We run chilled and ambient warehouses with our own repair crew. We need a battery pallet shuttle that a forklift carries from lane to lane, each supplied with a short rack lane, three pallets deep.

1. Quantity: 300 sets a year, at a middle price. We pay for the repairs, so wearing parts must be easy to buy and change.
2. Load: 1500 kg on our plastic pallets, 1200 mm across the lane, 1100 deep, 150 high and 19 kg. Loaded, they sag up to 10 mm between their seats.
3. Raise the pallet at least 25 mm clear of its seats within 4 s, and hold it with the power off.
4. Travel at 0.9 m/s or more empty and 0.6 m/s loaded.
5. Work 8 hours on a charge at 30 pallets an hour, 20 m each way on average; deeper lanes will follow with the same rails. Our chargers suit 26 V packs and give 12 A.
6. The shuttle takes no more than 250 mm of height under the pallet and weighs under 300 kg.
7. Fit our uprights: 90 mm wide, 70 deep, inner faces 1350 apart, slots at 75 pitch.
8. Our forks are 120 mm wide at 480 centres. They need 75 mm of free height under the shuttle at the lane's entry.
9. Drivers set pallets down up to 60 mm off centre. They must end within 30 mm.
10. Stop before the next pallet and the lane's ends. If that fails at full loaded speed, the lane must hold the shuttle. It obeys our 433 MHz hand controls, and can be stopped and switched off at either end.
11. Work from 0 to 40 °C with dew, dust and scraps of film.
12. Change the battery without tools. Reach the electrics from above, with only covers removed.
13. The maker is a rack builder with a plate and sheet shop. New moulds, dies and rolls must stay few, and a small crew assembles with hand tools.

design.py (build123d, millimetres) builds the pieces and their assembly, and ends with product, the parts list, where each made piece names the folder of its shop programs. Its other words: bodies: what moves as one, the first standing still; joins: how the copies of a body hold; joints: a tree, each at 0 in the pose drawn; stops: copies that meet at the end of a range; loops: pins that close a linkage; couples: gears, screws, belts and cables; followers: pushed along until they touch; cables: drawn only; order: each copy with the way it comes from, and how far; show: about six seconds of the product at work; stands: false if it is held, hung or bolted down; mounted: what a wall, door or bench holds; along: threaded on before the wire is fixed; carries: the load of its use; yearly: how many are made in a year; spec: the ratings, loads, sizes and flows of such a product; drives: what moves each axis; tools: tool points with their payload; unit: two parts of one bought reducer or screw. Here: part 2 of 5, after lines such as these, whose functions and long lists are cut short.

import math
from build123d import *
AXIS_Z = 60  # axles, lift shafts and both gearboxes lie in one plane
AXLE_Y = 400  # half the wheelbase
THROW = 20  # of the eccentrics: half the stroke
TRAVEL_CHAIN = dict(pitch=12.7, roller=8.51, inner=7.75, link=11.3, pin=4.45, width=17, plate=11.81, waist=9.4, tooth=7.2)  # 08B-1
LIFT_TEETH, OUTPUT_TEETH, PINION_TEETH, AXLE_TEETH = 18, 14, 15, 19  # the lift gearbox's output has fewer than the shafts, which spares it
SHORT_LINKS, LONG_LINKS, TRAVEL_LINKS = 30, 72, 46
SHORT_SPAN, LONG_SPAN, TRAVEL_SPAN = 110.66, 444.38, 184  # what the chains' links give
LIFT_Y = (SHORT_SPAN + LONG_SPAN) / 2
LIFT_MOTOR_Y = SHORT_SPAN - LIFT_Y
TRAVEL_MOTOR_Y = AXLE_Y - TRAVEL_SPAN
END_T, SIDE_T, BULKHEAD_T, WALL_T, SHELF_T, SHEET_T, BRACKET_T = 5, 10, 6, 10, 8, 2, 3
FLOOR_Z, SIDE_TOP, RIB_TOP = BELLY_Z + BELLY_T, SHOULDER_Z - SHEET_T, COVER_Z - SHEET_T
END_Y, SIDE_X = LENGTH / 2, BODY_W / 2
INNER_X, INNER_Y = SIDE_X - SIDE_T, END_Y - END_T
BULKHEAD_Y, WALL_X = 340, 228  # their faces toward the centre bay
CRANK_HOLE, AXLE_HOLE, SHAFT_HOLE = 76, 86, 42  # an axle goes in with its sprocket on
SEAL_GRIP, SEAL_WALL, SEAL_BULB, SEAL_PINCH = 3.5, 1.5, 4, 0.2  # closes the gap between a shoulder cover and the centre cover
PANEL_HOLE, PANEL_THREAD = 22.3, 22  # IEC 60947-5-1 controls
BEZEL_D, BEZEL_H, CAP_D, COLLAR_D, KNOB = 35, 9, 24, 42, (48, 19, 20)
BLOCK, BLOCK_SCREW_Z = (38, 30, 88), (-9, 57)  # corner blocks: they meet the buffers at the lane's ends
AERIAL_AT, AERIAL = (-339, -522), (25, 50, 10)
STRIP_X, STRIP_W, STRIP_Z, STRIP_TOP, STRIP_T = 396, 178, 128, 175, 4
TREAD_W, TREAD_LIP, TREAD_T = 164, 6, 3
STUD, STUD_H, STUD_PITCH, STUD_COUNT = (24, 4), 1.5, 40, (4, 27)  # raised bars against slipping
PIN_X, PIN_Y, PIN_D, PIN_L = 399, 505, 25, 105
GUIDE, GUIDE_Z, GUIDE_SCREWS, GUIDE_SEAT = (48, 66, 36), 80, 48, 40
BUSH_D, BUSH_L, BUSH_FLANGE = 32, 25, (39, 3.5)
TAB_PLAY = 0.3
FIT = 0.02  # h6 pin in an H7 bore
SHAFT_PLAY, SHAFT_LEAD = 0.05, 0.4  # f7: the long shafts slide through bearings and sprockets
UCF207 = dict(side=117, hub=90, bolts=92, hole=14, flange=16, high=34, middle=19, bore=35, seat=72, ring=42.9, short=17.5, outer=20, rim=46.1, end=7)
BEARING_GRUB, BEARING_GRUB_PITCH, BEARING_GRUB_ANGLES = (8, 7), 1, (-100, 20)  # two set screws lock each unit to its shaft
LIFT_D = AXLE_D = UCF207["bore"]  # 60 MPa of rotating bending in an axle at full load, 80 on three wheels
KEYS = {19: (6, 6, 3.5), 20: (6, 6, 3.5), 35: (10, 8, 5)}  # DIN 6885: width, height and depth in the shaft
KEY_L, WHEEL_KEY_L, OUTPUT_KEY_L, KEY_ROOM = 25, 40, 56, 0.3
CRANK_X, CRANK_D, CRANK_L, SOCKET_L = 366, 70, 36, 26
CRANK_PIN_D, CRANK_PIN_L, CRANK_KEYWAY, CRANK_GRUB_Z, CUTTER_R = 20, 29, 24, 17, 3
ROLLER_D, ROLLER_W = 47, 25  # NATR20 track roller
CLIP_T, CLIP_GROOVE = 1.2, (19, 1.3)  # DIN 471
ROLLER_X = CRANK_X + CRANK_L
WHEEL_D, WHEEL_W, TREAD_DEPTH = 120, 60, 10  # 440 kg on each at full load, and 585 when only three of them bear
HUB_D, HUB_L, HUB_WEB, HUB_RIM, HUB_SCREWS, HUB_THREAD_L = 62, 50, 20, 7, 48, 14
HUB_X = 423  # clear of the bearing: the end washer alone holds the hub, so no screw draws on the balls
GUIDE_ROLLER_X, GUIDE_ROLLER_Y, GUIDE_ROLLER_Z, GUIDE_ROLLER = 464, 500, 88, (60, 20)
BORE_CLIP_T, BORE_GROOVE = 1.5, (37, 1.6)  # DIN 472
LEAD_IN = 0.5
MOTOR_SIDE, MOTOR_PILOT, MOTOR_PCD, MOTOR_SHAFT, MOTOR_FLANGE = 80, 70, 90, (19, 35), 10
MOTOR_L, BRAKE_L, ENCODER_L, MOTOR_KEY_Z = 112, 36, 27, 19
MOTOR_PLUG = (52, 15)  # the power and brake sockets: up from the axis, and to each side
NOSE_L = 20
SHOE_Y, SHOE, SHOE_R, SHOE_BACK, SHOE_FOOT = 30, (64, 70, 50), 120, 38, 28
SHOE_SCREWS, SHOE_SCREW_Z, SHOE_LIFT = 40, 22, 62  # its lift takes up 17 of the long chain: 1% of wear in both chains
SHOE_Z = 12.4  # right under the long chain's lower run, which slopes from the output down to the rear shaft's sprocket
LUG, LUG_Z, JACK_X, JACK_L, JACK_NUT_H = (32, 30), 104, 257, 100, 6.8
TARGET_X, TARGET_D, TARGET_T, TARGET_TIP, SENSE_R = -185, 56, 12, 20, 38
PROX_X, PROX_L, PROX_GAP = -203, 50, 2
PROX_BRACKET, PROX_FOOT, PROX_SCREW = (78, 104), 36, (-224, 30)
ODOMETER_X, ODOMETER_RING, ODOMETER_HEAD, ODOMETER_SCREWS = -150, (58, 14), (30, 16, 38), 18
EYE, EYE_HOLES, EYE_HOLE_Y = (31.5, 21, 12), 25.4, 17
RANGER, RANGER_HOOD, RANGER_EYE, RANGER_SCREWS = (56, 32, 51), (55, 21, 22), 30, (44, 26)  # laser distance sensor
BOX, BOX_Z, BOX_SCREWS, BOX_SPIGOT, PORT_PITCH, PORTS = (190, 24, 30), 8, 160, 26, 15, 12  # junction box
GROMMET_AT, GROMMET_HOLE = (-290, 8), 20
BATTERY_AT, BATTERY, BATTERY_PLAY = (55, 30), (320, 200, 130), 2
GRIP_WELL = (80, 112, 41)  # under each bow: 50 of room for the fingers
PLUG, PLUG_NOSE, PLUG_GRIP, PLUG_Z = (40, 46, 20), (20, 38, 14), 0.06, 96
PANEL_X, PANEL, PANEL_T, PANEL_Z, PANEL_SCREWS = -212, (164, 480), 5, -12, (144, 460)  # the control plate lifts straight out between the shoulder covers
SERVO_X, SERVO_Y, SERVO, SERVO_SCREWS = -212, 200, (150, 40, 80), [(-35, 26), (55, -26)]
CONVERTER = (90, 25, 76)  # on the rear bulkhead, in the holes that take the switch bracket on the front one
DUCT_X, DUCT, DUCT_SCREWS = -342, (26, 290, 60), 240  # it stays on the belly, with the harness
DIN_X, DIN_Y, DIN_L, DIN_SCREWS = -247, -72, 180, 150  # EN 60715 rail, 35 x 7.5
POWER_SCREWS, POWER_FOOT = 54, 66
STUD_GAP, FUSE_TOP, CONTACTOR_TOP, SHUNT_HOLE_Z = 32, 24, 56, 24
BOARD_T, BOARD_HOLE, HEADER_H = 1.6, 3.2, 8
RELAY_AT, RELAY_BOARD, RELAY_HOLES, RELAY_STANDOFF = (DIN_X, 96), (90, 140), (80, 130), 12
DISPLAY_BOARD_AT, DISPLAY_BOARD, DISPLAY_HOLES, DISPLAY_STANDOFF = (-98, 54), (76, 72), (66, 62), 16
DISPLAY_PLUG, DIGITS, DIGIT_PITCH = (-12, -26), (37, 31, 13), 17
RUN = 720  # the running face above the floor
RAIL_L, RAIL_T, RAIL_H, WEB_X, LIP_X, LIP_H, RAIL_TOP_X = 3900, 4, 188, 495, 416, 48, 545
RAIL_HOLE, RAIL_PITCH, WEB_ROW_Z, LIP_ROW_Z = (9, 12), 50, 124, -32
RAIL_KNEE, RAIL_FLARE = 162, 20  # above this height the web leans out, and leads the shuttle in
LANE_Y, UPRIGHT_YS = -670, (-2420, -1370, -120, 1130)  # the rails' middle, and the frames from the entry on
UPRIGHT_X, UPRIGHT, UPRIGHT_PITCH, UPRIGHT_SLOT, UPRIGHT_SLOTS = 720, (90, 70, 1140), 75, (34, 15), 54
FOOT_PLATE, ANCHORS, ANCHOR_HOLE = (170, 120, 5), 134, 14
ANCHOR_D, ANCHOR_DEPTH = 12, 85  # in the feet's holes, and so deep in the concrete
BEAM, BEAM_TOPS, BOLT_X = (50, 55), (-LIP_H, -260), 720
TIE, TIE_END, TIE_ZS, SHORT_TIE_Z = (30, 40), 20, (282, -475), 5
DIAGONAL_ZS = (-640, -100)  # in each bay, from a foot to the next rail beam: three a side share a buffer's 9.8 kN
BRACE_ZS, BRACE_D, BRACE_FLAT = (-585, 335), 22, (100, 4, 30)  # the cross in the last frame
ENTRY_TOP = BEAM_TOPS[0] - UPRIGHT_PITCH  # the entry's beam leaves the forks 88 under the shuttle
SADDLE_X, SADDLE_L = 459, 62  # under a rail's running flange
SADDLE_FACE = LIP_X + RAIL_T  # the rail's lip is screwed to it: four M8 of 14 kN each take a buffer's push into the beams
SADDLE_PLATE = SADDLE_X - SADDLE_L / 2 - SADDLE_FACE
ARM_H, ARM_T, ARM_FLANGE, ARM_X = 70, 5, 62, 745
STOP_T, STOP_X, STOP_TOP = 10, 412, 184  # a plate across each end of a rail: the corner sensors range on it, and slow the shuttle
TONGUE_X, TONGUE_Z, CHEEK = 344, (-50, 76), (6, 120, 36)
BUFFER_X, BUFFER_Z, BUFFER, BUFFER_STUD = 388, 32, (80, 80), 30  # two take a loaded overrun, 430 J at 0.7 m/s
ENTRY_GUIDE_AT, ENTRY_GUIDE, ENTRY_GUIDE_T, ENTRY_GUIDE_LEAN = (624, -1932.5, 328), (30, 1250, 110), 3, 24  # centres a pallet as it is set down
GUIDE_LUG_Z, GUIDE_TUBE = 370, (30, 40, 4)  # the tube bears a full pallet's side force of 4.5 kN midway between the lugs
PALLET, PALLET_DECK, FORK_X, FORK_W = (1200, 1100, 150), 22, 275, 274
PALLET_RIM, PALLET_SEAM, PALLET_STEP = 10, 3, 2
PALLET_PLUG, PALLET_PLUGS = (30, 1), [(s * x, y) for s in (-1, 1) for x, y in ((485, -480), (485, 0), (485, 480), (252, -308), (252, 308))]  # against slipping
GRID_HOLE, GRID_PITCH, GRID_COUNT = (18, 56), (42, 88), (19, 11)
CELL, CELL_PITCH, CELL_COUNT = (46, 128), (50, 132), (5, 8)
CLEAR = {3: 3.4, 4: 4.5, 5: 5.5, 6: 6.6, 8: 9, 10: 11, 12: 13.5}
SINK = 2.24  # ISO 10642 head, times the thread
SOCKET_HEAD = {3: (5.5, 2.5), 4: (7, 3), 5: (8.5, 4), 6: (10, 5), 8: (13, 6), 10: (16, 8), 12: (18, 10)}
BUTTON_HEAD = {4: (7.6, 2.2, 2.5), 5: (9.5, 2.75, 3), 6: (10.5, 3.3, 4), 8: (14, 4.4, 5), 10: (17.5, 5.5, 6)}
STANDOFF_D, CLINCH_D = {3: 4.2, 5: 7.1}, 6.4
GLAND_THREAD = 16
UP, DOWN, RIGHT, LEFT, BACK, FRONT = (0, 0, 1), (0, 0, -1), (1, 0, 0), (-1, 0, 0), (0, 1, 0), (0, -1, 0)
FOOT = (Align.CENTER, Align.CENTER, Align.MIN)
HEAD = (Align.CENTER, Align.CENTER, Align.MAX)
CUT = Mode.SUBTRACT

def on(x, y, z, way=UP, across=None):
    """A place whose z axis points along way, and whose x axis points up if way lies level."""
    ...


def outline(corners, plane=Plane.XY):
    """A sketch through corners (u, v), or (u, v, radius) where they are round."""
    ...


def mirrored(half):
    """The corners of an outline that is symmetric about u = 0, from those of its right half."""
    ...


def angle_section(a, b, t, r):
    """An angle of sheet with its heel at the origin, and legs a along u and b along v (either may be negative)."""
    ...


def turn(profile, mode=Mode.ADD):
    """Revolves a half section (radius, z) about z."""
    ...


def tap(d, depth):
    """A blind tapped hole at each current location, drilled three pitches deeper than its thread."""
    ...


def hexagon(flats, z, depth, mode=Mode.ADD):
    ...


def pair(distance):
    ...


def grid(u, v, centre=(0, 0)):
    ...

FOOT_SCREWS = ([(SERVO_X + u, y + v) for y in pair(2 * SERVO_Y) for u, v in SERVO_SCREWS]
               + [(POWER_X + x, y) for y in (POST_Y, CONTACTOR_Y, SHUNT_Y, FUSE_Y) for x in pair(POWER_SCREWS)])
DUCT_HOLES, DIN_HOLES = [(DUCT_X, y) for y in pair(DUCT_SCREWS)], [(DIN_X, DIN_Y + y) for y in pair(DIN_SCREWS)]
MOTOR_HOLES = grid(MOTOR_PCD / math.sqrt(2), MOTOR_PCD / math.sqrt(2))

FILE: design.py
def make_chain_shoe():
    """The jack screw draws it up, and its foot lifts the long chain's lower, slack run. Its face on the wall is x = 0, its foot's crown z = 0."""
    half = SHOE[1] / 2
    fall = SHOE_R - math.sqrt(SHOE_R**2 - half**2)
    with BuildPart() as shoe:
        with Locations((0, 0, -SHOE_FOOT)):
            Box(SHOE_BACK, *SHOE[1:], align=(Align.MIN, Align.CENTER, Align.MIN))
        with BuildSketch(Plane.YZ):
            with BuildLine():
                ThreePointArc((half, -fall), (0, 0), (-half, -fall))
                Polyline((-half, -fall), (-half, -SHOE_FOOT), (half, -SHOE_FOOT), (half, -fall))
            make_face()
        extrude(amount=SHOE[0], dir=RIGHT)
        with Locations(*[on(0, y, SHOE_SCREW_Z - SHOE_Z, LEFT) for y in pair(SHOE_SCREWS)]):
            tap(8, 22)
        with Locations((JACK_X - WALL_X - WALL_T, 0, 0)):
            Hole(4)  # M8
    return shoe.part


def make_lift_target():
    """A flag toward -x, in line with the eccentrics' pins. It is open toward +y, and goes on once the shaft is in."""
    with BuildPart() as target:
        with BuildSketch():
            Circle(TARGET_D / 2)
            with Locations((-SENSE_R / 2, 0)):
                SlotCenterToCenter(SENSE_R, TARGET_TIP)
            with Locations((0, TARGET_D / 2)):
                SlotCenterToCenter(TARGET_D, LIFT_D + TAB_PLAY, rotation=90, mode=CUT)
            with Locations((0, LIFT_D / 2)):
                Rectangle(TARGET_D, TARGET_D, align=(Align.CENTER, Align.MIN), mode=CUT)
        extrude(amount=TARGET_T)
        with Locations(on(TARGET_D / 2, 0, TARGET_T / 2, RIGHT)):
            Hole(3, TARGET_D / 2)  # M6
    return target.part


def make_switch_bracket():
    """Its heel stands on the z axis, against the front bulkhead; it forks round the lift shaft."""
    reach = BULKHEAD_Y - LIFT_Y
    with BuildPart() as bracket:
        extrude(outline(angle_section(-PROX_FOOT, PROX_BRACKET[0], BRACKET_T, BRACKET_T)), amount=PROX_BRACKET[1] / 2, both=True)
        with BuildSketch(Plane.YZ):
            with Locations((reach + SHAFT_HOLE / 2, 0)):
                SlotCenterToCenter(SHAFT_HOLE, SHAFT_HOLE)
            with Locations((reach, -SENSE_R), (reach, SENSE_R)):
                Circle(6.25)  # M12 switches
        extrude(amount=-BRACKET_T, mode=CUT)
        with Locations(*[on(PROX_SCREW[0] - PROX_X - BRACKET_T, BRACKET_T, z, BACK) for z in pair(2 * PROX_SCREW[1])]):
            Hole(CLEAR[5] / 2, BRACKET_T)
    return bracket.part


# ================================================================ control plate and boards

def make_control_plate():
    """Is wired on the bench, and spreads the servo drives' heat. All of it lies under the centre cover, with every screw and plug in reach from above."""
    with BuildPart() as plate:
        with BuildSketch():
            RectangleRounded(*PANEL, 5)
            with Locations(*grid(*PANEL_SCREWS)):
                Circle(CLEAR[5] / 2, mode=CUT)
            with Locations(*[(x - PANEL_X, y) for x, y in FOOT_SCREWS + DIN_HOLES]):
                Circle(2, mode=CUT)  # M4
            with Locations(*grid(*RELAY_HOLES, (RELAY_AT[0] - PANEL_X, RELAY_AT[1]))):
                Circle(STANDOFF_D[3] / 2, mode=CUT)
        extrude(amount=PANEL_T)
    return plate.part


def board(size, holes):
    with BuildPart() as bare:
        with BuildSketch():
            Rectangle(*size)
            with GridLocations(*holes, 2, 2):
                Circle(BOARD_HOLE / 2, mode=CUT)
        extrude(amount=BOARD_T)
    return bare.part


def make_relay_board():
    return board(RELAY_BOARD, RELAY_HOLES)


def make_display_board():
    return board(DISPLAY_BOARD, DISPLAY_HOLES)


# ================================================================ the lane's rails

def arm_holes():
    """Where the arms meet a rail's web, from its middle; it is turned end for end on the other side."""
    return [s * (y - LANE_Y) for y in UPRIGHT_YS for s in (-1, 1)]


def make_rail():
    """The right-hand rail, with its running face on z = 0 and its web on x = 0."""
    t, lip, top, flare = RAIL_T, LIP_X - WEB_X, RAIL_TOP_X - WEB_X, math.radians(RAIL_FLARE)
    brow, row = (RAIL_H - RAIL_KNEE) * math.tan(flare), range(RAIL_PITCH - RAIL_L // 2, RAIL_L // 2, RAIL_PITCH)
    with BuildPart() as rail:
        section = [(lip, -LIP_H), (lip + t, -LIP_H), (lip + t, -t, t), (t, -t, 2 * t), (t, RAIL_KNEE - t * math.tan(flare / 2), t),
                   (brow + t * math.tan((math.pi / 2 - flare) / 2), RAIL_H - t, t), (top, RAIL_H - t), (top, RAIL_H),
                   (brow, RAIL_H, 2 * t), (0, RAIL_KNEE, 2 * t), (0, 0, t), (lip, 0, 2 * t)]
        extrude(outline(section, Plane.XZ), amount=RAIL_L / 2, both=True)
        for x, z, ys in ((0, WEB_ROW_Z, [y for y in row if y not in arm_holes()]), (lip, LIP_ROW_Z, row)):
            with BuildSketch(Plane.YZ.offset(x)):
                with Locations(*[(y, z) for y in ys]):
                    Rectangle(*RAIL_HOLE)
            extrude(amount=t, mode=CUT)
        # The arms' screws lie flush, so that the guide rollers pass them wherever the shuttle is set in or lifted out
        with Locations(*[on(0, y, WEB_ROW_Z, LEFT) for y in arm_holes()]):
            CounterSinkHole(CLEAR[6] / 2, 6 * SINK / 2, t, counter_sink_angle=90)
    return rail.part


def make_rail_arm():
    """Holds a rail's web upright and to gauge; the beams take the forces along the lane. Its heel stands on the z axis."""
    with BuildPart() as arm:
        extrude(outline(angle_section(ARM_X - WEB_X - RAIL_T, ARM_FLANGE, ARM_T, ARM_T)), amount=ARM_H / 2, both=True)
        with Locations(on(0, ARM_T + UPRIGHT[1] / 2, 0, LEFT)):
            Hole(CLEAR[8] / 2, ARM_T)
        with Locations(*[on(BOLT_X - WEB_X - RAIL_T, 0, z, FRONT) for z in pair(ARM_H / 2)]):
            Hole(CLEAR[8] / 2, ARM_T)
    return arm.part


def make_end_stop():
    """Lies across a rail's end, about y = 0. Its tongue carries the buffer, and leaves the forks' way free."""
    low, high = TONGUE_Z
    with BuildPart() as stop:
        with BuildSketch(Plane.XZ):
            add(outline([(TONGUE_X, low, 8), (RAIL_TOP_X, low, 8), (RAIL_TOP_X, STOP_TOP, 8), (STOP_X, STOP_TOP, 8), (STOP_X, high, 8), (TONGUE_X, high, 8)]))
            with Locations((BUFFER_X, BUFFER_Z)):
                Circle(CLEAR[12] / 2, mode=CUT)
        extrude(amount=STOP_T / 2, both=True)
    return stop.part


def stop_screws():
    """Where a cheek's screws lie, from the rail's end: in its last two holes."""
    return [-k * RAIL_PITCH for k in (2, 1)]


def make_stop_cheek():
    """Is welded to an end stop at y = 0, and lies on the back of the rail's lip or web."""
    with BuildPart() as cheek:
        Box(*CHEEK, align=(Align.MIN, Align.MAX, Align.CENTER))
        with Locations(*[on(0, y, 0, RIGHT) for y in stop_screws()]):
            Hole(CLEAR[8] / 2)
    return cheek.part


def make_entry_guide():
    """Its heel lies on the y axis, and its face on x = 0."""
    flange, length, high = ENTRY_GUIDE
    with BuildPart() as guide:
        extrude(outline(angle_section(flange, high, ENTRY_GUIDE_T, ENTRY_GUIDE_T), Plane.XZ), amount=length / 2, both=True)
    return guide.part


def make_guide_tube():
    """Lies in an entry guide's corner, between its lugs, and is drawn in the guide's place."""
    deep, high, t = GUIDE_TUBE
    with BuildPart() as tube:
        with BuildSketch(Plane.XZ):
            with Locations((ENTRY_GUIDE_T + deep / 2, ENTRY_GUIDE_T + high / 2)):
                RectangleRounded(deep, high, 1.5 * t)
                RectangleRounded(deep - 2 * t, high - 2 * t, t / 2, mode=CUT)
        extrude(amount=(UPRIGHT_YS[1] - UPRIGHT_YS[0] - ARM_T - TAB_PLAY) / 2, both=True)
    return tube.part


def make_guide_lug():
    """From an upright's front to the back of an entry guide, about y = 0."""
    lean, (low, high) = math.radians(ENTRY_GUIDE_LEAN), pair(ARM_H)
    back = lambda z: ENTRY_GUIDE_AT[0] + ENTRY_GUIDE_T / math.cos(lean) + (GUIDE_LUG_Z + z - ENTRY_GUIDE_AT[2]) * math.tan(lean)
    with BuildPart() as lug:
        with BuildSketch(Plane.XZ):
            add(outline([(back(low), low), (ARM_X, low, 6), (ARM_X, high, 6), (back(high), high)]))
            with Locations(*[(BOLT_X, z) for z in pair(ARM_H / 2)]):
                Circle(CLEAR[8] / 2, mode=CUT)
        extrude(amount=ARM_T / 2, both=True)
    return lug.part


# ================================================================ bought: bearings, chains and drives

def bearing_housing(u, nipple):
    """The flange of a UCF unit seats on z = 0; its grease nipple, if it has one, points to -y."""
    with BuildPart() as housing:
        with BuildSketch():
            RectangleRounded(u["side"], u["side"], (u["side"] - u["bolts"]) / 2)
        extrude(amount=u["flange"])
        fillet(housing.edges().group_by(Axis.Z)[-1], 1.5)
        with Locations((0, 0, u["flange"])):
            Cone(u["hub"] / 2 - 0.5, 0.46 * u["hub"], u["high"] - u["flange"], align=FOOT)
        if nipple:
            with Locations(on(0, 0, (u["flange"] + u["high"]) / 2 + 1, FRONT)):
                Cylinder(3.5, u["hub"] / 2 + 4, align=FOOT)
                Cylinder(2.2, u["hub"] / 2 + 8, align=FOOT)
        with Locations((0, 0, u["middle"])):
            Sphere(u["seat"] / 2 + 0.05, mode=CUT)  # the insert swivels in this seat
        Box(u["seat"] + 0.1, u["outer"] + 0.6, u["middle"], align=FOOT, mode=CUT)  # it goes in here, turned on edge
        Cylinder(0.42 * u["side"], 0.7 * u["flange"], mode=CUT)
        with GridLocations(u["bolts"], u["bolts"], 2, 2):
            Hole(u["hole"] / 2)
    return housing.part


def bearing_outer_ring(u):
    with BuildPart() as ring:
        Sphere(u["seat"] / 2)
        Cylinder(u["seat"], u["outer"], mode=Mode.INTERSECT)
        Cylinder(u["rim"] / 2 + 0.05, u["outer"], mode=CUT)
        with Locations(*[(0, 0, z) for z in pair(u["outer"])]):
            Cylinder(0.2 * u["rim"] + 0.3 * u["seat"], 2.4, mode=CUT)  # the seals lie a little deep
    return Pos(0, 0, u["middle"]) * ring.part


def grub_places(u, r):
    """Where the set screws of a bearing unit lie, r from its axis."""
    return [Pos(0, 0, u["middle"] - u["short"] + u["ring"] - u["end"]) * Rot(0, 0, angle) * on(r, 0, 0, RIGHT) for angle in BEARING_GRUB_ANGLES]


def bearing_inner_ring(u):
    with BuildPart() as ring:
        with Locations((0, 0, u["middle"] - u["short"])):
            Cylinder(u["rim"] / 2, u["ring"], align=FOOT)
        chamfer(ring.edges().filter_by(GeomType.CIRCLE), 0.6)
        Hole(u["bore"] / 2)
        with Locations(*grub_places(u, 0)):
            Cylinder(BEARING_GRUB[0] / 2, u["rim"], align=FOOT, mode=CUT)
    return ring.part


def ring(bore, outside, width):
    with BuildPart() as part:
        Cylinder(outside / 2, width, align=FOOT)
        Hole(bore / 2)
    return part.part


def make_wheel_hub():
    """The wheel's steel centre, from its inner face. Its rim reaches out over the end washer, and its keyway points to +x."""
    bore, hub, rim = AXLE_D / 2, HUB_D / 2, WHEEL_D / 2 - TREAD_DEPTH
    near, far = (WHEEL_W / 2 + z for z in pair(HUB_WEB))
    with BuildPart() as centre:
        turn([(bore, LEAD_IN), (bore + LEAD_IN, 0), (hub, 0), (hub, near, 3), (rim - HUB_RIM, near, 3), (rim - HUB_RIM, 0), (rim, 0), (rim, WHEEL_W),
              (rim - HUB_RIM, WHEEL_W), (rim - HUB_RIM, far, 3), (hub, far, 3), (hub, HUB_L), (bore + LEAD_IN, HUB_L), (bore, HUB_L - LEAD_IN)])
        Box(key_top(AXLE_D) + KEY_ROOM, KEYS[AXLE_D][0], HUB_L, align=(Align.MIN, Align.CENTER, Align.MIN), mode=CUT)
        with Locations(*[(0, y, HUB_L) for y in pair(HUB_SCREWS)]):
            tap(6, HUB_THREAD_L)
    return centre.part


def make_wheel():
    """The tread, which is cast on the centre's rim."""
    r, rim = WHEEL_D / 2, WHEEL_D / 2 - TREAD_DEPTH
    with BuildPart() as wheel:
        turn([(rim, 0), (r - 2, 0), (r, 2), (r, WHEEL_W - 2), (r - 2, WHEEL_W), (rim, WHEEL_W)])
    return wheel.part


def make_track_roller_inner():
    r, w = CRANK_PIN_D / 2, ROLLER_W
    with BuildPart() as inner:
        turn([(r, 0), (18.5, 0), (18.5, 2.5), (14, 2.5), (14, w - 2.5), (18.5, w - 2.5), (18.5, w), (r, w)])
    return inner.part


def make_track_roller_outer():
    r, w = ROLLER_D / 2, ROLLER_W
    with BuildPart() as outer:
        turn([(18.7, 0.5), (r, 0.5, 0.6), (r, w - 0.5, 0.6), (18.7, w - 0.5), (18.7, w - 2.55), (14.03, w - 2.55), (14.03, 2.55), (18.7, 2.55)])
    return outer.part


def make_circlip():
    inner = CLIP_GROOVE[0] / 2
    with BuildPart() as clip:
        with BuildSketch():
            with Locations((0, 0.5)):
                Circle(inner + 2.1)
            with Locations((-3.8, -inner - 1), (3.8, -inner - 1)):
                RectangleRounded(4, 5, 1)
            Circle(inner, mode=CUT)
            Rectangle(3.6, 2 * inner, align=(Align.CENTER, Align.MAX), mode=CUT)
            with Locations((-3.8, -inner - 1.5), (3.8, -inner - 1.5)):
                Circle(1, mode=CUT)
        extrude(amount=CLIP_T)
    return clip.part


def make_bore_circlip():
    outer, gap = BORE_GROOVE[0] / 2, 6.8
    with BuildPart() as clip:
        with BuildSketch():
            Circle(outer)
            with Locations((0, -0.7)):
                Circle(outer - 2.7, mode=CUT)
            with Locations((-6, 3 - outer), (6, 3 - outer)):
                RectangleRounded(5, 4, 1)
                Circle(1.25, mode=CUT)
            Circle(outer, mode=Mode.INTERSECT)
            Rectangle(gap, 2 * outer, align=(Align.CENTER, Align.MAX), mode=CUT)
        extrude(amount=-BORE_CLIP_T)
    return clip.part


def make_guide_bush():
    """The underside of its flange lies on z = 0."""
    r, high, low = PIN_D / 2, BUSH_FLANGE[1], BUSH_FLANGE[1] - BUSH_L
    with BuildPart() as bush:
        turn([(r, low), (BUSH_D / 2 - LEAD_IN, low), (BUSH_D / 2, low + LEAD_IN), (BUSH_D / 2, 0), (BUSH_FLANGE[0] / 2, 0),
              (BUSH_FLANGE[0] / 2, high), (r + LEAD_IN, high), (r, high - LEAD_IN)])
    return bush.part


def key(d, length):
    """A square-ended key as it lies in a shaft of diameter d along z, toward +x."""
    width, height, depth = KEYS[d]
    with BuildPart() as part:
        with Locations((d / 2 - depth + height / 2, 0, 0)):
            Box(height, width, length)
        chamfer(part.edges().filter_by(Axis.Z), 0.4)
    return part.part


def key_top(d):
    return d / 2 - KEYS[d][2] + KEYS[d][1]


def pitch_radius(chain, teeth):
    return chain["pitch"] / 2 / math.sin(math.pi / teeth)


def sprocket(chain, teeth, tips, bore, hub, length):
    """ISO 606 teeth about z = 0 and the hub toward +z; a tooth gap, the keyway and the set screw point to +x."""
    t, p, seat = chain["tooth"], pitch_radius(chain, teeth), 0.505 * chain["roller"]
    flank, span = 0.12 * chain["roller"] * (teeth + 2), 70 - 45 / teeth
    root, side = tips / 2 - chain["pitch"] / 2, 0.13 * chain["pitch"]
    with BuildPart() as wheel:
        turn([(bore / 2, -t / 2), (root, -t / 2), (tips / 2, side - t / 2), (tips / 2, t / 2 - side), (root, t / 2),
              (hub / 2, t / 2), (hub / 2, length - t / 2), (bore / 2, length - t / 2)])
        with BuildSketch(mode=Mode.PRIVATE) as gap:
            with BuildLine():
                floor = CenterArc((p, 0), seat, 180 - span, 2 * span)
                rise = JernArc(floor @ 1, floor % 1, flank, -math.degrees(0.55 * chain["pitch"] / flank))
                fall = mirror(rise, about=Plane.XZ)
                Polyline(rise @ 1, (tips, (rise @ 1).Y), (tips, -(rise @ 1).Y), ((rise @ 1).X, -(rise @ 1).Y))
            make_face()
        with BuildSketch(Plane.XY.offset(-t / 2)):
            with PolarLocations(0, teeth):
                add(gap.sketch)
        extrude(amount=t, mode=CUT)
        Box(key_top(bore) + KEY_ROOM, KEYS[bore][0], 2 * length, align=(Align.MIN, Align.CENTER, Align.CENTER), mode=CUT)
        with Locations(on(0, 0, length / 2, RIGHT)):
            Cylinder(3, hub / 2 + 1, align=FOOT, mode=CUT)
    return wheel.part


def chain_pins(chain, teeth_1, teeth_2, span, links):
    """The pins of a chain round sprockets at the origin and at x = span; the first lies on top of sprocket 1."""
    r1, r2 = pitch_radius(chain, teeth_1), pitch_radius(chain, teeth_2)
    a = math.asin((r1 - r2) / span)
    wrap_1, wrap_2 = teeth_1 * (0.5 + a / math.pi), teeth_2 * (0.5 - a / math.pi)
    run, pins = (links - wrap_1 - wrap_2) / 2, []
    first = lambda angle: Vector(r1 * math.sin(angle), r1 * math.cos(angle))
    second = lambda angle: Vector(span + r2 * math.sin(angle), r2 * math.cos(angle))
    for k in range(links):
        s = (k - teeth_1 * a / math.tau) % links
        if s < run:
            pins.append(first(a) + (second(a) - first(a)) * (s / run))
        elif s < run + wrap_2:
            pins.append(second(a + (s - run) * math.tau / teeth_2))
        elif s < 2 * run + wrap_2:
            pins.append(second(math.pi - a) + (first(math.pi - a) - second(math.pi - a)) * ((s - run - wrap_2) / run))
        else:
            pins.append(first(math.pi - a + (s - 2 * run - wrap_2) * math.tau / teeth_1))
    return pins


def roller_chain(chain, *route):
    pitch, pins = chain["pitch"], chain_pins(chain, *route)
    with BuildSketch() as plate:
        SlotCenterToCenter(pitch, chain["plate"])
        with GridLocations(0, chain["waist"] + pitch, 1, 2):
            Circle(pitch / 2, mode=CUT)
    links = []
    for inside, outside, pin, length in ((chain["inner"], chain["link"], chain["roller"], chain["inner"]),
                                         (chain["link"] + 0.1, chain["link"] + 3.3, chain["pin"], chain["width"])):
        with BuildPart() as link:
            extrude(plate.sketch, amount=outside / 2, both=True)
            Box(3 * pitch, pitch, inside, mode=CUT)
            with GridLocations(pitch, 0, 2, 1):
                Cylinder(pin / 2, length)
                if not links:
                    Hole(chain["pin"] / 2 + 0.1)
        links.append(link.part.solid())
    places = [Location((p + q) / 2, (0, 0, math.degrees(math.atan2(q.Y - p.Y, q.X - p.X)))) for p, q in zip(pins, pins[1:] + pins[:1])]
    return Part(Compound([links[k % 2].moved(place) for k, place in enumerate(places)]).wrapped)


def make_motor_housing():
    """The flange lies on z = 0, the shaft points to +z and the sockets to +x."""
    with BuildPart() as housing:
        with BuildSketch():
            RectangleRounded(MOTOR_SIDE, MOTOR_SIDE, 4)
        extrude(amount=-MOTOR_L)
        with BuildSketch(Plane.XY.offset(-MOTOR_FLANGE)):
            with Locations(*[(1.25 * x, 1.25 * y) for x, y in MOTOR_HOLES]):
                RectangleRounded(30, 30, 7)  # room for the screws and their key
        extrude(amount=-MOTOR_L, mode=CUT)
        Cylinder(MOTOR_PILOT / 2 - FIT, 3, align=FOOT)
        with Locations((MOTOR_PLUG[0] - 2, MOTOR_PLUG[1], 18 - MOTOR_L)):
            Box(24, 20, 36)  # power socket
        with Locations(*MOTOR_HOLES):
            Hole(CLEAR[6] / 2)
        turn([(0, 3), (10.03, 3), (10.03, -16), (34, -16), (34, 8 - MOTOR_L), (7.53, 8 - MOTOR_L), (7.53, -MOTOR_L), (0, -MOTOR_L)], CUT)
    return housing.part


def make_motor_stator():
    with BuildPart() as stator:
        turn([(21, -20, 2), (32, -20, 2), (32, -28), (34, -28), (34, 20 - MOTOR_L), (32, 20 - MOTOR_L), (32, 12 - MOTOR_L, 2), (21, 12 - MOTOR_L, 2)])
    return stator.part


def make_motor_rotor():
    r, tip, tail = MOTOR_SHAFT[0] / 2, MOTOR_SHAFT[1], -MOTOR_L - BRAKE_L - 12
    with BuildPart() as rotor:
        turn([(0, tip), (r - LEAD_IN, tip), (r, tip - LEAD_IN), (r, 3), (10, 3), (10, -16.05), (13, -16.05), (13, -28), (20.5, -28),
              (20.5, 20 - MOTOR_L), (13, 20 - MOTOR_L), (13, 8.05 - MOTOR_L), (7.5, 8.05 - MOTOR_L), (7.5, tail), (0, tail)])
        width, _, depth = KEYS[MOTOR_SHAFT[0]]
        with Locations((r - depth, 0, MOTOR_KEY_Z)):
            Box(width, width, KEY_L, align=(Align.MIN, Align.CENTER, Align.CENTER), mode=CUT)
    return rotor.part


def make_motor_brake():
    with BuildPart() as brake:
        with Locations((0, 0, -MOTOR_L)):
            Cylinder(38, BRAKE_L, align=HEAD)
            with Locations((MOTOR_PLUG[0] - 7, -MOTOR_PLUG[1], 0)):
                Box(26, 14, BRAKE_L, align=HEAD)  # brake socket
        Hole(7.6)
    return brake.part


def make_motor_encoder():
    top = -MOTOR_L - BRAKE_L
    with BuildPart() as encoder:
        turn([(7.6, top), (30, top), (30, top - ENCODER_L, 4), (7, top - ENCODER_L), (7, top - ENCODER_L - 8),
              (0, top - ENCODER_L - 8), (0, top - 14), (7.6, top - 14)])
    return encoder.part


def gearbox_case(box):
    """The mounting face lies on z = 0 with the nose toward +z; the motor's face is z = -length. Its screws lie outside the motor's square."""
    back, drum, journal = -box["length"], box["barrel"] / 2 - 9, box["shaft"] / 2 + 5
    with BuildPart() as case:
        with BuildSketch():
            RectangleRounded(*box["face"], 6)
            with GridLocations(*box["bolts"], 2, 2):
                Circle(CLEAR[box["screw"]] / 2, mode=CUT)
        extrude(amount=-box["flange"])
        turn([(0, NOSE_L), (box["pilot"] / 2 - 1, NOSE_L), (box["pilot"] / 2 - FIT, NOSE_L - 1), (box["pilot"] / 2 - FIT, 0),
              (box["barrel"] / 2, 0), (box["barrel"] / 2, back + 16), (0, back + 16)])
        with BuildSketch(Plane.XY.offset(back)):
            RectangleRounded(MOTOR_SIDE, MOTOR_SIDE, 4)
            with Locations(*MOTOR_HOLES):
                Circle(3, mode=CUT)  # M6
        extrude(amount=16)
        turn([(0, NOSE_L), (journal + 0.03, NOSE_L), (journal + 0.03, -box["flange"]), (drum + 1, -box["flange"]), (drum + 1, back + 44),
              (18.03, back + 44), (18.03, back + 6), (14, back + 6), (14, back + 3.5), (MOTOR_PILOT / 2, back + 3.5), (MOTOR_PILOT / 2, back), (0, back)], CUT)
    return case.part


def gearbox_output(box):
    """The planet carriers and the output shaft, with its keyway toward +x. The first sprocket stops on its shoulder."""
    back, drum, r = -box["length"], box["barrel"] / 2 - 9, box["shaft"] / 2
    width, _, depth = KEYS[box["shaft"]]
    with BuildPart() as output:
        turn([(0, box["reach"]), (r - LEAD_IN, box["reach"]), (r, box["reach"] - LEAD_IN), (r, box["shoulder"]), (r + 5, box["shoulder"]),
              (r + 5, -box["flange"] - 0.05), (drum, -box["flange"] - 0.05), (drum, back + 44.05), (7.5, back + 44.05), (7.5, back + 70), (0, back + 70)])
        with Locations((r - depth, 0, box["shoulder"] + 1)):
            Box(width, width, box["reach"], align=(Align.MIN, Align.CENTER, Align.MIN), mode=CUT)
    return output.part


def make_gearbox_input():
    """The sun pinion with its keyed hub; z = 0 is the motor's face."""
    r = MOTOR_SHAFT[0] / 2
    with BuildPart() as pinion:
        turn([(r, 6.05), (18, 6.05), (18, 44), (7, 44), (7, 68), (0, 68), (0, 37), (r, 37)])
        with Locations((0, 0, 6)):
            Box(key_top(2 * r) + KEY_ROOM, KEYS[2 * r][0], 31, align=(Align.MIN, Align.CENTER, Align.MIN), mode=CUT)
    return pinion.part


# ================================================================ bought: controls, sensors and electrics

def make_button_bezel():
    """The panel's face is z = 0, as for all the controls."""
    r, cap = BEZEL_D / 2, CAP_D / 2 + 0.15
    with BuildPart() as bezel:
        turn([(0, -20), (PANEL_THREAD / 2, -20), (PANEL_THREAD / 2, 0), (r, 0), (r, BEZEL_H - 3), (r - 3, BEZEL_H), (cap, BEZEL_H), (cap, 2), (0, 2)])
    return bezel.part


def make_lamp_body():
    r, cap = BEZEL_D / 2, CAP_D / 2 + 0.15
    with BuildPart() as body:
        turn([(0, -44), (PANEL_THREAD / 2, -44), (PANEL_THREAD / 2, 0), (r, 0), (r, BEZEL_H - 3), (r - 3, BEZEL_H), (cap, BEZEL_H), (cap, 2), (0, 2)])
    return body.part


def make_cap():
    with BuildPart() as cap:
        turn([(0, 2), (CAP_D / 2, 2), (CAP_D / 2, BEZEL_H + 1, 1.5), (0, BEZEL_H + 1)])
    return cap.part


def make_contact_block():
    with BuildPart() as block:
        with BuildSketch(Plane.XY.offset(-14)):
            RectangleRounded(30, 30, 2)
        extrude(amount=-38)
        with Locations((0, 0, -14)):
            Hole(PANEL_THREAD / 2, 6)
        with Locations(*[(x, y, -52) for x, y in grid(18, 18)]):
            Hole(3, 3)  # terminal screws
    return block.part


def make_panel_nut():
    with BuildPart() as nut:
        with BuildSketch():
            Circle(14.5)
            with PolarLocations(15, 8):
                Circle(1.5, mode=CUT)
            Circle(PANEL_THREAD / 2, mode=CUT)
        extrude(amount=5)
    return nut.part


def make_switch_collar():
    with BuildPart() as collar:
        turn([(0, -20), (PANEL_THREAD / 2, -20), (PANEL_THREAD / 2, 0), (COLLAR_D / 2, 0), (COLLAR_D / 2, 12, 6), (4, 12), (4, 2), (0, 2)])
    return collar.part


def make_switch_knob():
    """A bar that points to +x."""
    with BuildPart() as knob:
        extrude(outline([(-0.35 * KNOB[0], -KNOB[1] / 2, 6), (0.65 * KNOB[0], -KNOB[1] / 2, 2), (0.65 * KNOB[0], KNOB[1] / 2, 2),
                         (-0.35 * KNOB[0], KNOB[1] / 2, 6)], Plane.XY.offset(12)), amount=KNOB[2], dir=UP)
        fillet(knob.edges().group_by(Axis.Z)[-1], 1.5)
        with Locations((0, 0, 2)):
            Cylinder(4, 10, align=FOOT)
        with Locations((0, 0, 12 + KNOB[2])):
            Hole(2.5, 3)  # its screw
    return knob.part

def make_charging_socket():
    with BuildPart() as socket:
        turn([(0, -26), (PANEL_THREAD / 2, -26), (PANEL_THREAD / 2, 0), (15, 0), (15, 3), (12, 3), (12, 10), (9, 10), (9, -4), (0, -4)])
        with Locations((0, 0, -4)), PolarLocations(4.5, 3):
            Cylinder(1.25, 9, align=FOOT)
    return socket.part


def make_digit_segments():
    """The lit segments on their light guide: 69 per cent of charge."""
    w, h, lean, guide = 9, 10, 0.12, DIGITS[2] - 3
    bars = {"a": (0, h, 0), "g": (0, 0, 0), "d": (0, -h, 0), "f": (-w / 2, h / 2, 83), "e": (-w / 2, -h / 2, 83), "b": (w / 2, h / 2, 83), "c": (w / 2, -h / 2, 83)}
    with BuildPart() as segments:
        with Locations((0, 0, guide)):
            Box(DIGITS[0] - 4, DIGITS[1] - 4, 2, align=HEAD)
        with BuildSketch(Plane.XY.offset(guide)):
            for x, lit in zip(pair(DIGIT_PITCH), ("afgedc", "afbgcd")):
                for u, v, angle in map(bars.get, lit):
                    with Locations((x + u + lean * v, v)):
                        SlotOverall(8.4 if angle else 7.4, 2.2, rotation=angle)
        extrude(amount=3.3)
    return segments.part


def make_digit_case():
    """Its back lies on z = 0."""
    segments = make_digit_segments()
    with BuildPart() as case:
        Box(*DIGITS, align=FOOT)
        add(segments, mode=CUT)
    return case.part


def make_eye_case():
    """A photoelectric sensor that looks toward -y from y = 0; its mounting face is z = 0."""
    with BuildPart() as case:
        Box(*EYE, align=(Align.CENTER, Align.MIN, Align.MAX))
        with Locations((0, 0, -EYE[2] / 2)):
            Box(EYE[0] - 14, 4, EYE[2] - 4, mode=CUT)
        with Locations(*[(x, EYE_HOLE_Y) for x in pair(EYE_HOLES)]):
            Hole(1.6)
    return case.part


def make_eye_lens():
    with BuildPart() as lens:
        with Locations((0, 1, -EYE[2] / 2)):
            Box(EYE[0] - 14, 2, EYE[2] - 4)
    return lens.part


def make_ranger_case():
    """It stands on z = 0 with its front on y = 0; a hood reaches forward into the upper window."""
    with BuildPart() as case:
        Box(*RANGER, align=(Align.CENTER, Align.MIN, Align.MIN))
        with Locations((0, 0, RANGER_EYE)):
            Box(*RANGER_HOOD, align=(Align.CENTER, Align.MAX, Align.CENTER))
        with Locations(*[on(x, RANGER_SCREWS[1], 0, DOWN) for x in pair(RANGER_SCREWS[0])]):
            Hole(2, 9)  # M4
    return case.part


def make_ranger_window():
    with BuildPart() as window:
        with Locations((0, -RANGER_HOOD[1], RANGER_EYE)):
            Box(RANGER_HOOD[0] - 4, 1, RANGER_HOOD[2] - 4, align=(Align.CENTER, Align.MAX, Align.CENTER))
    return window.part


def make_proximity_switch():
    """Its face lies on z = 0 and looks up."""
    with BuildPart() as switch:
        turn([(0, 0), (5.5, 0), (6, -0.5), (6, 6 - PROX_L), (4, 6 - PROX_L), (4, -PROX_L), (0, -PROX_L)])
    return switch.part


def make_odometer_ring():
    with BuildPart() as part:
        Cylinder(ODOMETER_RING[0] / 2, ODOMETER_RING[1])
        Hole(AXLE_D / 2)
        with Locations(on(0, 0, 0, RIGHT)):
            Cylinder(3, ODOMETER_RING[0], align=FOOT, mode=CUT)
    return part.part


def make_odometer_head():
    """It hangs by its top, z = 0, and reads toward -y."""
    with BuildPart() as head:
        Box(*ODOMETER_HEAD, align=HEAD)
        with GridLocations(ODOMETER_SCREWS, 0, 2, 1):
            Hole(2, 9)  # M4
    return head.part


def port_x(number):
    return (number - (PORTS + 1) / 2) * PORT_PITCH


def make_junction_box():
    """Its back lies on y = 0, with a bush that takes its trunk cables through the bulkhead."""
    with BuildPart() as box:
        Box(*BOX, align=(Align.CENTER, Align.MAX, Align.CENTER))
        with Locations(on(0, 0, 0, BACK)):
            Cylinder(BOX_SPIGOT / 2, 2 * BULKHEAD_T, align=FOOT)
        with Locations(*[on(port_x(k + 1), -BOX[1], 0, FRONT) for k in range(PORTS)]):
            Cylinder(5, 14, align=FOOT)  # M8 sockets with their plugs
        with Locations(*[on(x, 0, 0, BACK) for x in pair(BOX_SCREWS)]):
            Hole(2, 9)  # M4
    return box.part


def make_grommet():
    r, t = GROMMET_HOLE / 2, BULKHEAD_T / 2
    with BuildPart() as grommet:
        turn([(7, -t - 2), (r + 1.2, -t - 2, 0.8), (r + 1.2, -t), (r, -t), (r, t), (r + 2.5, t), (r + 2.5, t + 2, 0.8), (7, t + 2)])
    return grommet.part


def edge_seal(length):
    """It grips the inner edge of a shoulder cover, whose top corner is the y axis. The centre cover's flange squeezes its bulb by a quarter."""
    with BuildPart() as seal:
        with BuildSketch(Plane.XZ):
            with Locations((-SEAL_WALL, -SHEET_T / 2)):
                Rectangle(SEAL_WALL + SEAL_GRIP, SHEET_T + 2 * SEAL_WALL, align=(Align.MIN, Align.CENTER))
            with Locations((-SEAL_BULB / 2, 0)):
                Circle(SEAL_BULB / 2)
            with Locations((0, -SHEET_T / 2)):
                Rectangle(SEAL_GRIP, SHEET_T - SEAL_PINCH, align=(Align.MIN, Align.CENTER), mode=CUT)
        extrude(amount=length / 2, both=True)
    return seal.part


def make_gland():
    with BuildPart() as gland:
        turn([(0, -9), (GLAND_THREAD / 2, -9), (GLAND_THREAD / 2, 0), (9, 0), (9, 20, 4), (0, 20)])
        hexagon(19, 0, 5)
        hexagon(19, 8, 7)
        Hole(2.25)
    return gland.part


def make_aerial():
    """A low radome under z = 0, with its stud upward."""
    with BuildPart() as aerial:
        with BuildSketch():
            RectangleRounded(*AERIAL[:2], 4)
        extrude(amount=-AERIAL[2], taper=12)
        Cylinder(6, 14, align=FOOT)
    return aerial.part


def make_battery():
    """A steel case with two lifting bows over wells for the hands, and a keyed socket in its -x face."""
    with BuildPart() as battery:
        with BuildSketch():
            RectangleRounded(*BATTERY[:2], 5)
        extrude(amount=BATTERY[2])
        with BuildSketch(Plane.XY.offset(BATTERY[2])):
            with GridLocations(BATTERY[0] / 2, 0, 2, 1):
                RectangleRounded(*GRIP_WELL[:2], 15)
        extrude(amount=-GRIP_WELL[2], mode=CUT)
        for x in pair(BATTERY[0] / 2):
            extrude(outline(mirrored([(60, 0), (60, 13, 8)]) + [(-56, 0), (-56, 9, 4), (56, 9, 4), (56, 0)],
                            Plane.YZ.offset(x).shift_origin((x, 0, BATTERY[2]))), amount=8, both=True)
        with Locations((-BATTERY[0] / 2, 0, PLUG_Z - FLOOR_Z)):
            Box(*PLUG_NOSE, align=(Align.MIN, Align.CENTER, Align.CENTER), mode=CUT)
    return battery.part


def make_battery_plug():
    with BuildPart() as plug:
        Box(*PLUG, align=(Align.MAX, Align.CENTER, Align.CENTER))
        Box(*PLUG_NOSE[:2], PLUG_NOSE[2] + PLUG_GRIP, align=(Align.MIN, Align.CENTER, Align.CENTER))  # its sprung contacts grip
    return plug.part


def foot(length, width, screws):
    """The base of a unit on the control plate, with its two holes."""
    Box(length, width, BRACKET_T, align=FOOT)
    with GridLocations(screws, 0, 2, 1):
        Hole(CLEAR[4] / 2)


def make_servo_drive():
    with BuildPart() as drive:
        Box(*SERVO, align=FOOT)
        with Locations(*SERVO_SCREWS):
            Box(14, 12, BRACKET_T, align=FOOT)  # ears
            Hole(CLEAR[4] / 2)
        with Locations((0, SERVO[1] / 2, 8)), GridLocations(12, 0, 11, 1):
            Box(7, 16, SERVO[2], align=FOOT, mode=CUT)  # cooling fins
        with Locations((33, -3, SERVO[2]), (-42, -3, SERVO[2])):
            Box(56, 16, 6, align=FOOT)  # power and control terminals
    return drive.part


def make_converter():
    """A potted module; its base plate lies on y = 0, and gives its heat to the bulkhead."""
    with BuildPart() as module:
        Box(*CONVERTER, align=(Align.CENTER, Align.MAX, Align.CENTER))
        with Locations((-CONVERTER[0] / 2 + 10, -CONVERTER[1], -CONVERTER[2] / 2 + 10)):
            Box(16, 8, 10, align=(Align.CENTER, Align.MAX, Align.CENTER))  # its plug
        with Locations(*[on(0, 0, z, BACK) for z in pair(2 * PROX_SCREW[1])]):
            Hole(CLEAR[5] / 2)
    return module.part


def make_contactor():
    with BuildPart() as contactor:
        foot(POWER_FOOT, 24, POWER_SCREWS)
        Cylinder(20, CONTACTOR_TOP - 26, align=FOOT)
        with Locations((0, 0, CONTACTOR_TOP - 26)):
            Box(38, 54, 20, align=FOOT)
        with Locations(*[(0, y, CONTACTOR_TOP - 6) for y in pair(STUD_GAP)]):
            Cylinder(6, 12, align=FOOT)
    return contactor.part


def make_fuse_holder():
    with BuildPart() as holder:
        foot(POWER_FOOT, 20, POWER_SCREWS)
        Box(26, 60, FUSE_TOP - 6, align=FOOT)
        with Locations((0, 0, FUSE_TOP - 6)):
            Box(12, 16, 7, align=FOOT)  # the fuse link
            with GridLocations(0, STUD_GAP, 1, 2):
                Cylinder(5, 12, align=FOOT)
    return holder.part


def make_current_sensor():
    with BuildPart() as sensor:
        foot(POWER_FOOT, 18, POWER_SCREWS)
        Box(38, 18, SHUNT_HOLE_Z + 16, align=FOOT)
        with Locations(on(0, 0, SHUNT_HOLE_Z, BACK)):
            Hole(8)
    return sensor.part


def make_minus_post():
    with BuildPart() as post:
        foot(POWER_FOOT, 24, POWER_SCREWS)
        Cylinder(14, FUSE_TOP - 6, align=FOOT)
        Cylinder(6, FUSE_TOP + 16, align=FOOT)
    return post.part


def make_din_rail():
    with BuildPart() as rail:
        extrude(outline(mirrored([(13.5, 0), (13.5, 6.5), (17.5, 6.5), (17.5, 7.5), (12.5, 7.5), (12.5, 1)]), Plane.XZ), amount=DIN_L / 2, both=True)
        with GridLocations(0, DIN_SCREWS, 1, 2):
            Hole(CLEAR[4] / 2)
    return rail.part


def din_module(size):
    """It snaps over the rail's flanges; z = 0 is the rail's back."""
    half, top = size[0] / 2, 7.5 + size[2]
    with BuildPart() as module:
        section = [(17.5, 7.5), (17.5, 6.5), (17, 6.5), (17.5, 4), (19, 4), (19, 7.5), (half, 7.5), (half, top - 14), (half - 20, top - 14), (half - 20, top)]
        extrude(outline(mirrored(section), Plane.XZ), amount=size[1] / 2, both=True)
        with Locations(*[(x, 0, top - 14) for x in pair(size[0] - 16)]):
            Box(10, size[1] - 8, 8, align=FOOT)  # plug-in terminals
    return module.part


def make_duct():
    with BuildPart() as duct:
        Box(*DUCT, align=FOOT)
        with Locations((0, 0, 1.5)):
            Box(DUCT[0] - 3, DUCT[1], DUCT[2], align=FOOT, mode=CUT)
        with Locations((0, 0, 10)), GridLocations(0, 20, 1, 14):
            Box(DUCT[0], 7, DUCT[2], align=FOOT, mode=CUT)
        with GridLocations(0, DUCT_SCREWS, 1, 2):
            Hole(CLEAR[4] / 2)
    return duct.part


# ================================================================ bought: racking and pallet

def upright_bolts():
    """Heights of the rivet nuts in an upright's front: one for each beam's locking screw, two each for the rail's arm, a guide's lug and the back brace."""
    return ([RUN + top - BEAM[1] / 2 for top in (*BEAM_TOPS, ENTRY_TOP)] + [RUN + z for z in BRACE_ZS]
            + [RUN + middle + z for middle in (WEB_ROW_Z, GUIDE_LUG_Z) for z in pair(ARM_H / 2)])


def side_bolts():
    """Those in its two sides, for the ties and diagonals, as (side, height)."""
    return [(s, RUN + z) for s in (-1, 1) for z in (*TIE_ZS, SHORT_TIE_Z, *DIAGONAL_ZS)]


def upright_slots():
    count = UPRIGHT[2] // UPRIGHT_PITCH
    return [UPRIGHT[2] / 2 + 7.5 + (k - (count - 1) / 2) * UPRIGHT_PITCH for k in range(count)]


def make_upright():
    """A slotted channel on its foot plate, open toward +y."""
    w, d, h = UPRIGHT
    with BuildPart() as upright:
        extrude(outline(mirrored([(w / 2, -d / 2, 5), (w / 2, d / 2), (w / 2 - 14, d / 2), (w / 2 - 14, d / 2 - 2),
                                  (w / 2 - 2, d / 2 - 2), (w / 2 - 2, 2 - d / 2, 3)])), amount=h, dir=UP)
        with BuildSketch():
            RectangleRounded(*FOOT_PLATE[:2], 10)
            with GridLocations(ANCHORS, 0, 2, 1):
                Circle(ANCHOR_HOLE / 2, mode=CUT)
        extrude(amount=FOOT_PLATE[2])
        with BuildSketch(Plane.XZ.offset(d / 2)):
            with Locations(*[(x, z) for x in pair(UPRIGHT_SLOTS) for z in upright_slots()]):
                SlotOverall(*UPRIGHT_SLOT, rotation=90)
        extrude(amount=-2, mode=CUT)
        with Locations(*[on(0, -d / 2, z, FRONT) for z in upright_bolts()], *[on(s * w / 2, 0, z, (s, 0, 0)) for s, z in side_bolts()]):
            Cylinder(6, 12, align=HEAD)
            Hole(4, 12)
    return upright.part


def lip_screw_z(top):
    """Above the axis of a beam with this top."""
    return LIP_ROW_Z - top + BEAM[1] / 2


def rack_beam(top, wall, connector, saddles=()):
    """A box beam about the x axis. The connector at each end hangs by hooks in an upright's slots, and a screw locks it.
    Its saddles carry the rails, and each has a tapped plate for the screw in the rail's lip."""
    span, face, saddle = 2 * UPRIGHT_X - UPRIGHT[0], -UPRIGHT[1] / 2, -RAIL_T - top
    length, width = UPRIGHT_SLOT
    seats = [z - (length - width) / 2 - (RUN + top - BEAM[1] / 2) for z in upright_slots()]
    hooks = [(x, z) for x in pair(2 * UPRIGHT_X - UPRIGHT_SLOTS) for z in seats if abs(z) < connector / 2 - width]
    with BuildPart() as beam:
        with BuildSketch(Plane.YZ):
            RectangleRounded(*BEAM, wall + 2)
            RectangleRounded(BEAM[0] - 2 * wall, BEAM[1] - 2 * wall, 2, mode=CUT)
        extrude(amount=span / 2 - 4, both=True)
        for x in saddles:
            with Locations((x, 0, (BEAM[1] + saddle) / 2)):
                Box(SADDLE_L, BEAM[0] - 12, saddle)
                Box(SADDLE_L, BEAM[0] - 12 - 2 * wall, saddle - 2 * wall, mode=CUT)
            with Locations((math.copysign(SADDLE_FACE + SADDLE_PLATE / 2, x), 0, BEAM[1] / 2)):
                Box(SADDLE_PLATE, BEAM[0] - 12, saddle - RAIL_T, align=FOOT)
            with Locations(on(math.copysign(SADDLE_FACE, x), 0, lip_screw_z(top), LEFT if x > 0 else RIGHT)):
                Hole(4, SADDLE_PLATE)  # M8
        for s in (-1, 1):
            extrude(outline([(s * (span / 2 - 4 + u), face - 4 + v) for u, v, *_ in angle_section(66, UPRIGHT[1], 4, 0)]), amount=connector / 2, both=True)
        with Locations(*[on(x, face, z, BACK) for x, z in hooks]):
            Cylinder(width / 2, 2.2, align=FOOT)
        with BuildSketch(Plane.XZ.offset(-face - 2.2)):
            with Locations(*[(x, z - 5) for x, z in hooks]):
                SlotOverall(width + 10, width - 1, rotation=90)
        extrude(amount=-3)
        with Locations(*[on(x, face, 0, FRONT) for x in pair(2 * BOLT_X)]):
            Hole(CLEAR[8] / 2, 5)
    return beam.part


def rack_tie(*bolts):
    """A box section along y, which lies on the uprights' sides and is screwed to them at these places."""
    first, last = bolts[0] - TIE_END, bolts[-1] + TIE_END
    with BuildPart() as tie:
        with BuildSketch(Plane.XZ.offset(-first)):
            RectangleRounded(*TIE, 3)
            RectangleRounded(TIE[0] - 3, TIE[1] - 3, 1.5, mode=CUT)
        extrude(amount=first - last)
        with Locations(*[on(0, y, 0, RIGHT) for y in bolts]):
            Cylinder(7, TIE[0])  # crush tubes
            Hole(CLEAR[8] / 2)
    return tie.part


def make_back_brace():
    """Two crossed tubes, whose flattened ends lie on y = 0."""
    rise, flat = BRACE_ZS[1] - BRACE_ZS[0], BRACE_FLAT[0]
    length, lean = math.hypot(2 * BOLT_X, rise), math.degrees(math.atan2(rise, 2 * BOLT_X))
    with BuildPart() as brace:
        for angle in (-lean, lean):
            with Locations(Pos(0, BRACE_FLAT[1] / 2, 0) * Rot(0, angle, 0)):
                Cylinder(BRACE_D / 2, length + 3 * TIE_END - 2 * flat, rotation=(0, 90, 0))
                with GridLocations(length + 2 * TIE_END - flat, 0, 2, 1):
                    Box(*BRACE_FLAT)
        with Locations(*[on(x, 0, z, BACK) for x, z in grid(2 * BOLT_X, rise)]):
            Hole(CLEAR[8] / 2)
    return brace.part


def make_buffer():
    """Its base plate lies on z = 0, and its stud points down."""
    r, length = BUFFER[0] / 2, BUFFER[1]
    with BuildPart() as buffer:
        turn([*shank(12, BUFFER_STUD), (6, 0), (r, 0), (r, length, 4), (0, length)])
    return buffer.part


def make_pallet():
    """Two moulded halves, welded at mid height."""
    w, d, h = PALLET
    with BuildPart() as pallet:
        with BuildSketch():
            RectangleRounded(w - 2 * PALLET_STEP, d - 2 * PALLET_STEP, 20 - PALLET_STEP)
        extrude(amount=h)
        for z, high in ((0, PALLET_RIM), ((h - PALLET_SEAM) / 2, PALLET_SEAM), (h - PALLET_RIM, PALLET_RIM)):
            with BuildSketch(Plane.XY.offset(z)):
                RectangleRounded(w, d, 20)
            extrude(amount=high)
        fillet(pallet.edges().group_by(Axis.Z)[-1], 4)
        with BuildSketch(Plane.XZ):
            with Locations((-FORK_X, h / 2), (FORK_X, h / 2)):
                RectangleRounded(FORK_W, h - 2 * PALLET_DECK, 10)
        extrude(amount=d / 2, both=True, mode=CUT)
        with Locations((0, 0, h)):
            with GridLocations(*GRID_PITCH, *GRID_COUNT):
                Box(*GRID_HOLE, PALLET_DECK - 2, align=HEAD, mode=CUT)  # the deck's grid
            with Locations(*PALLET_PLUGS):
                Cylinder(PALLET_PLUG[0] / 2, PALLET_PLUG[1], align=FOOT)
        with Locations((-FORK_X, 0, PALLET_DECK), (FORK_X, 0, PALLET_DECK)), GridLocations(*CELL_PITCH, *CELL_COUNT):
            Box(*CELL, PALLET_DECK - 4, align=HEAD, mode=CUT)  # the ribbed floors of the forks' ways
    return pallet.part


# ================================================================ bought: fasteners

def shank(d, length):
    lead = min(0.12 * d, 0.6)
    return [(0, -length), (d / 2 - lead, -length), (d / 2, lead - length)]


def socket_screw(d, length):
    head, drive = SOCKET_HEAD[d]
    with BuildPart() as screw:
        turn([*shank(d, length), (d / 2, 0), (head / 2, 0), (head / 2, 0.9 * d), (head / 2 - 0.1 * d, d), (0, d)])
        hexagon(drive, d, -0.55 * d, CUT)
    return screw.part


def button_screw(d, length):
    head, high, drive = BUTTON_HEAD[d]
    with BuildPart() as screw:
        turn([*shank(d, length), (d / 2, 0), (head / 2, 0), (head / 2, 0.15 * high), (0.4 * head, 0.7 * high), (0.22 * head, high), (0, high)])
        hexagon(drive, high, -0.6 * high, CUT)
    return screw.part


def countersunk_screw(d, length):
    with BuildPart() as screw:
        turn([*shank(d, length), (d / 2, (1 - SINK) * d / 2), (SINK * d / 2, 0), (0, 0)])
        hexagon(BUTTON_HEAD[d][2], 0, -0.44 * d, CUT)
    return screw.part


def set_screw(d, length):
    with BuildPart() as screw:
        turn([*shank(d, length), (d / 2, 0), (0, 0)])
        hexagon(d / 2, 0, -0.4 * length, CUT)
    return screw.part


def make_jack_screw():
    """ISO 4017 M8, threaded to the head."""
    with BuildPart() as screw:
        turn([*shank(8, JACK_L), (4, 0), (0, 0)])
        hexagon(13, 0, 5.3)
    return screw.part


def make_hatch_screw():
    with BuildPart() as screw:
        turn([*shank(5, 12), (2.5, 0), (5, 0), (5, 7.5), (10, 7.5), (10, 11.5, 0.5), (0, 11.5)])
    return screw.part


def make_anchor():
    """A concrete screw with a flanged hexagon head; it cuts its own thread in the floor."""
    with BuildPart() as anchor:
        turn([(0, -FOOT_PLATE[2]), (ANCHOR_D / 2, -FOOT_PLATE[2]), (ANCHOR_D / 2, 0), (12.5, 0), (12.5, 2), (8.5, 3.5), (0, 3.5)])
        hexagon(18, 3, 8)
    return anchor.part


def make_flange_bolt():
    with BuildPart() as bolt:
        turn([*shank(8, 50), (4, 0), (8.95, 0), (8.95, 1.2), (6, 2.4), (0, 2.4)])
        hexagon(13, 2, 6.1)
    return bolt.part


def nut(d, flats, high, flange=0):
    with BuildPart() as part:
        hexagon(flats, 0, high)
        if flange:
            turn([(0, 0), (flange / 2, 0), (flange / 2, 1.2), (flats / 2 - 0.5, 2.4), (0, 2.4)])
        Hole(d / 2)
    return part.part


def make_lock_nut():
    """ISO 7040 M12, with its nylon ring."""
    with BuildPart() as part:
        hexagon(18, 0, 10.8)
        turn([(0, 10.8), (8.45, 10.8), (8.45, 13.2), (7.2, 14.4), (0, 14.4)])
        Hole(6)
    return part.part


def make_clinch_nut():
    """M5; its body stands on z = 0."""
    with BuildPart() as part:
        turn([(2.5, -0.9), (CLINCH_D / 2, -0.9), (CLINCH_D / 2, 0), (4.35, 0), (4.35, 2), (2.5, 2)])
    return part.part


def standoff(d, length):
    return ring(d, STANDOFF_D[d], length)


# ================================================================ places

LANE = Pos(0, 0, RUN)
ENDS = (LANE * Pos(0, -END_Y, 0), LANE * Pos(0, END_Y, 0) * Rot(0, 0, 180))  # A and B: +y leads inward from the outer face
SIDES = (LANE, LANE * Rot(0, 0, 180))  # right and left
END_A, END_B = ENDS
BULKHEAD_FACE = END_Y - BULKHEAD_Y - BULKHEAD_T  # from an end's outer face
UPRIGHT_FRONT = UPRIGHT[1] / 2
STROKE = 2 * THROW
TRAVEL = [LANE_Y + s * (RAIL_L / 2 - BUFFER[1] - END_Y - BLOCK[1]) for s in (-1, 1)]
PALLET_LIFT = STRIP_TOP + TREAD_T + STUD_H + STROKE - RAIL_H
TRAVEL_ROUTE = (TRAVEL_CHAIN, AXLE_TEETH, PINION_TEETH, TRAVEL_SPAN, TRAVEL_LINKS)
MESHING_PIN = max(chain_pins(*TRAVEL_ROUTE), key=lambda pin: pin.X)
PINION_TURN = Rot(0, 0, math.degrees(math.atan2(MESHING_PIN.X - TRAVEL_SPAN, MESHING_PIN.Y)))


def corners(x, y, z, way=UP):
    """Right front, right rear, left rear, left front."""
    return [side * on(x, s, z, way) for side in SIDES for s in pair(2 * y)]


def both_ends(places):
    return [end * place for end in ENDS for place in places]


def on_line(x, y):
    """On an axis across the cart: z runs to the right, and x, where the keys lie, points up."""
    return LANE * on(x, y, AXIS_Z, RIGHT)


def radial(place, r):
    """A set screw that comes down along x, with its top r from the axis."""
    return place * on(r, 0, 0, RIGHT)


def screws(places, pattern, z):
    return [place * Pos(u, v, z) for place in places for u, v in pattern]


def rail_ends(x, y, z):
    """At each end of the right rail, then of the left one; +y leads out of the lane."""
    return [side * on(x, s * (RAIL_L / 2 + y), z, (0, 0, s)) for side in RAIL_SIDES for s in (-1, 1)]


LIFT_BEARINGS = [place * Rot(0, 0, 90) for place in corners(INNER_X, LIFT_Y, AXIS_Z, LEFT)]  # under the covers, and so greased for life
AXLE_BEARINGS = [place * Rot(0, 0, -90) for place in corners(SIDE_X, AXLE_Y, AXIS_Z, RIGHT)]  # grease nipples down, in the open
BEARING_GRUBS = grub_places(UCF207, (UCF207["bore"] - SHAFT_PLAY) / 2 + BEARING_GRUB[1])
CRANKS = corners(CRANK_X, LIFT_Y, AXIS_Z, RIGHT)
ROLLERS = corners(ROLLER_X, LIFT_Y, AXIS_Z - THROW, RIGHT)
HUBS = corners(HUB_X, AXLE_Y, AXIS_Z, RIGHT)
GUIDES = corners(PIN_X, PIN_Y, GUIDE_Z)
POSTS = corners(GUIDE_ROLLER_X, GUIDE_ROLLER_Y, 0)
STRIPS = [side * Pos(STRIP_X, 0, STRIP_TOP) for side in SIDES]
LIFT_UNIT, TRAVEL_UNIT = on_line(WALL_X, LIFT_MOTOR_Y), on_line(WALL_X, TRAVEL_MOTOR_Y)
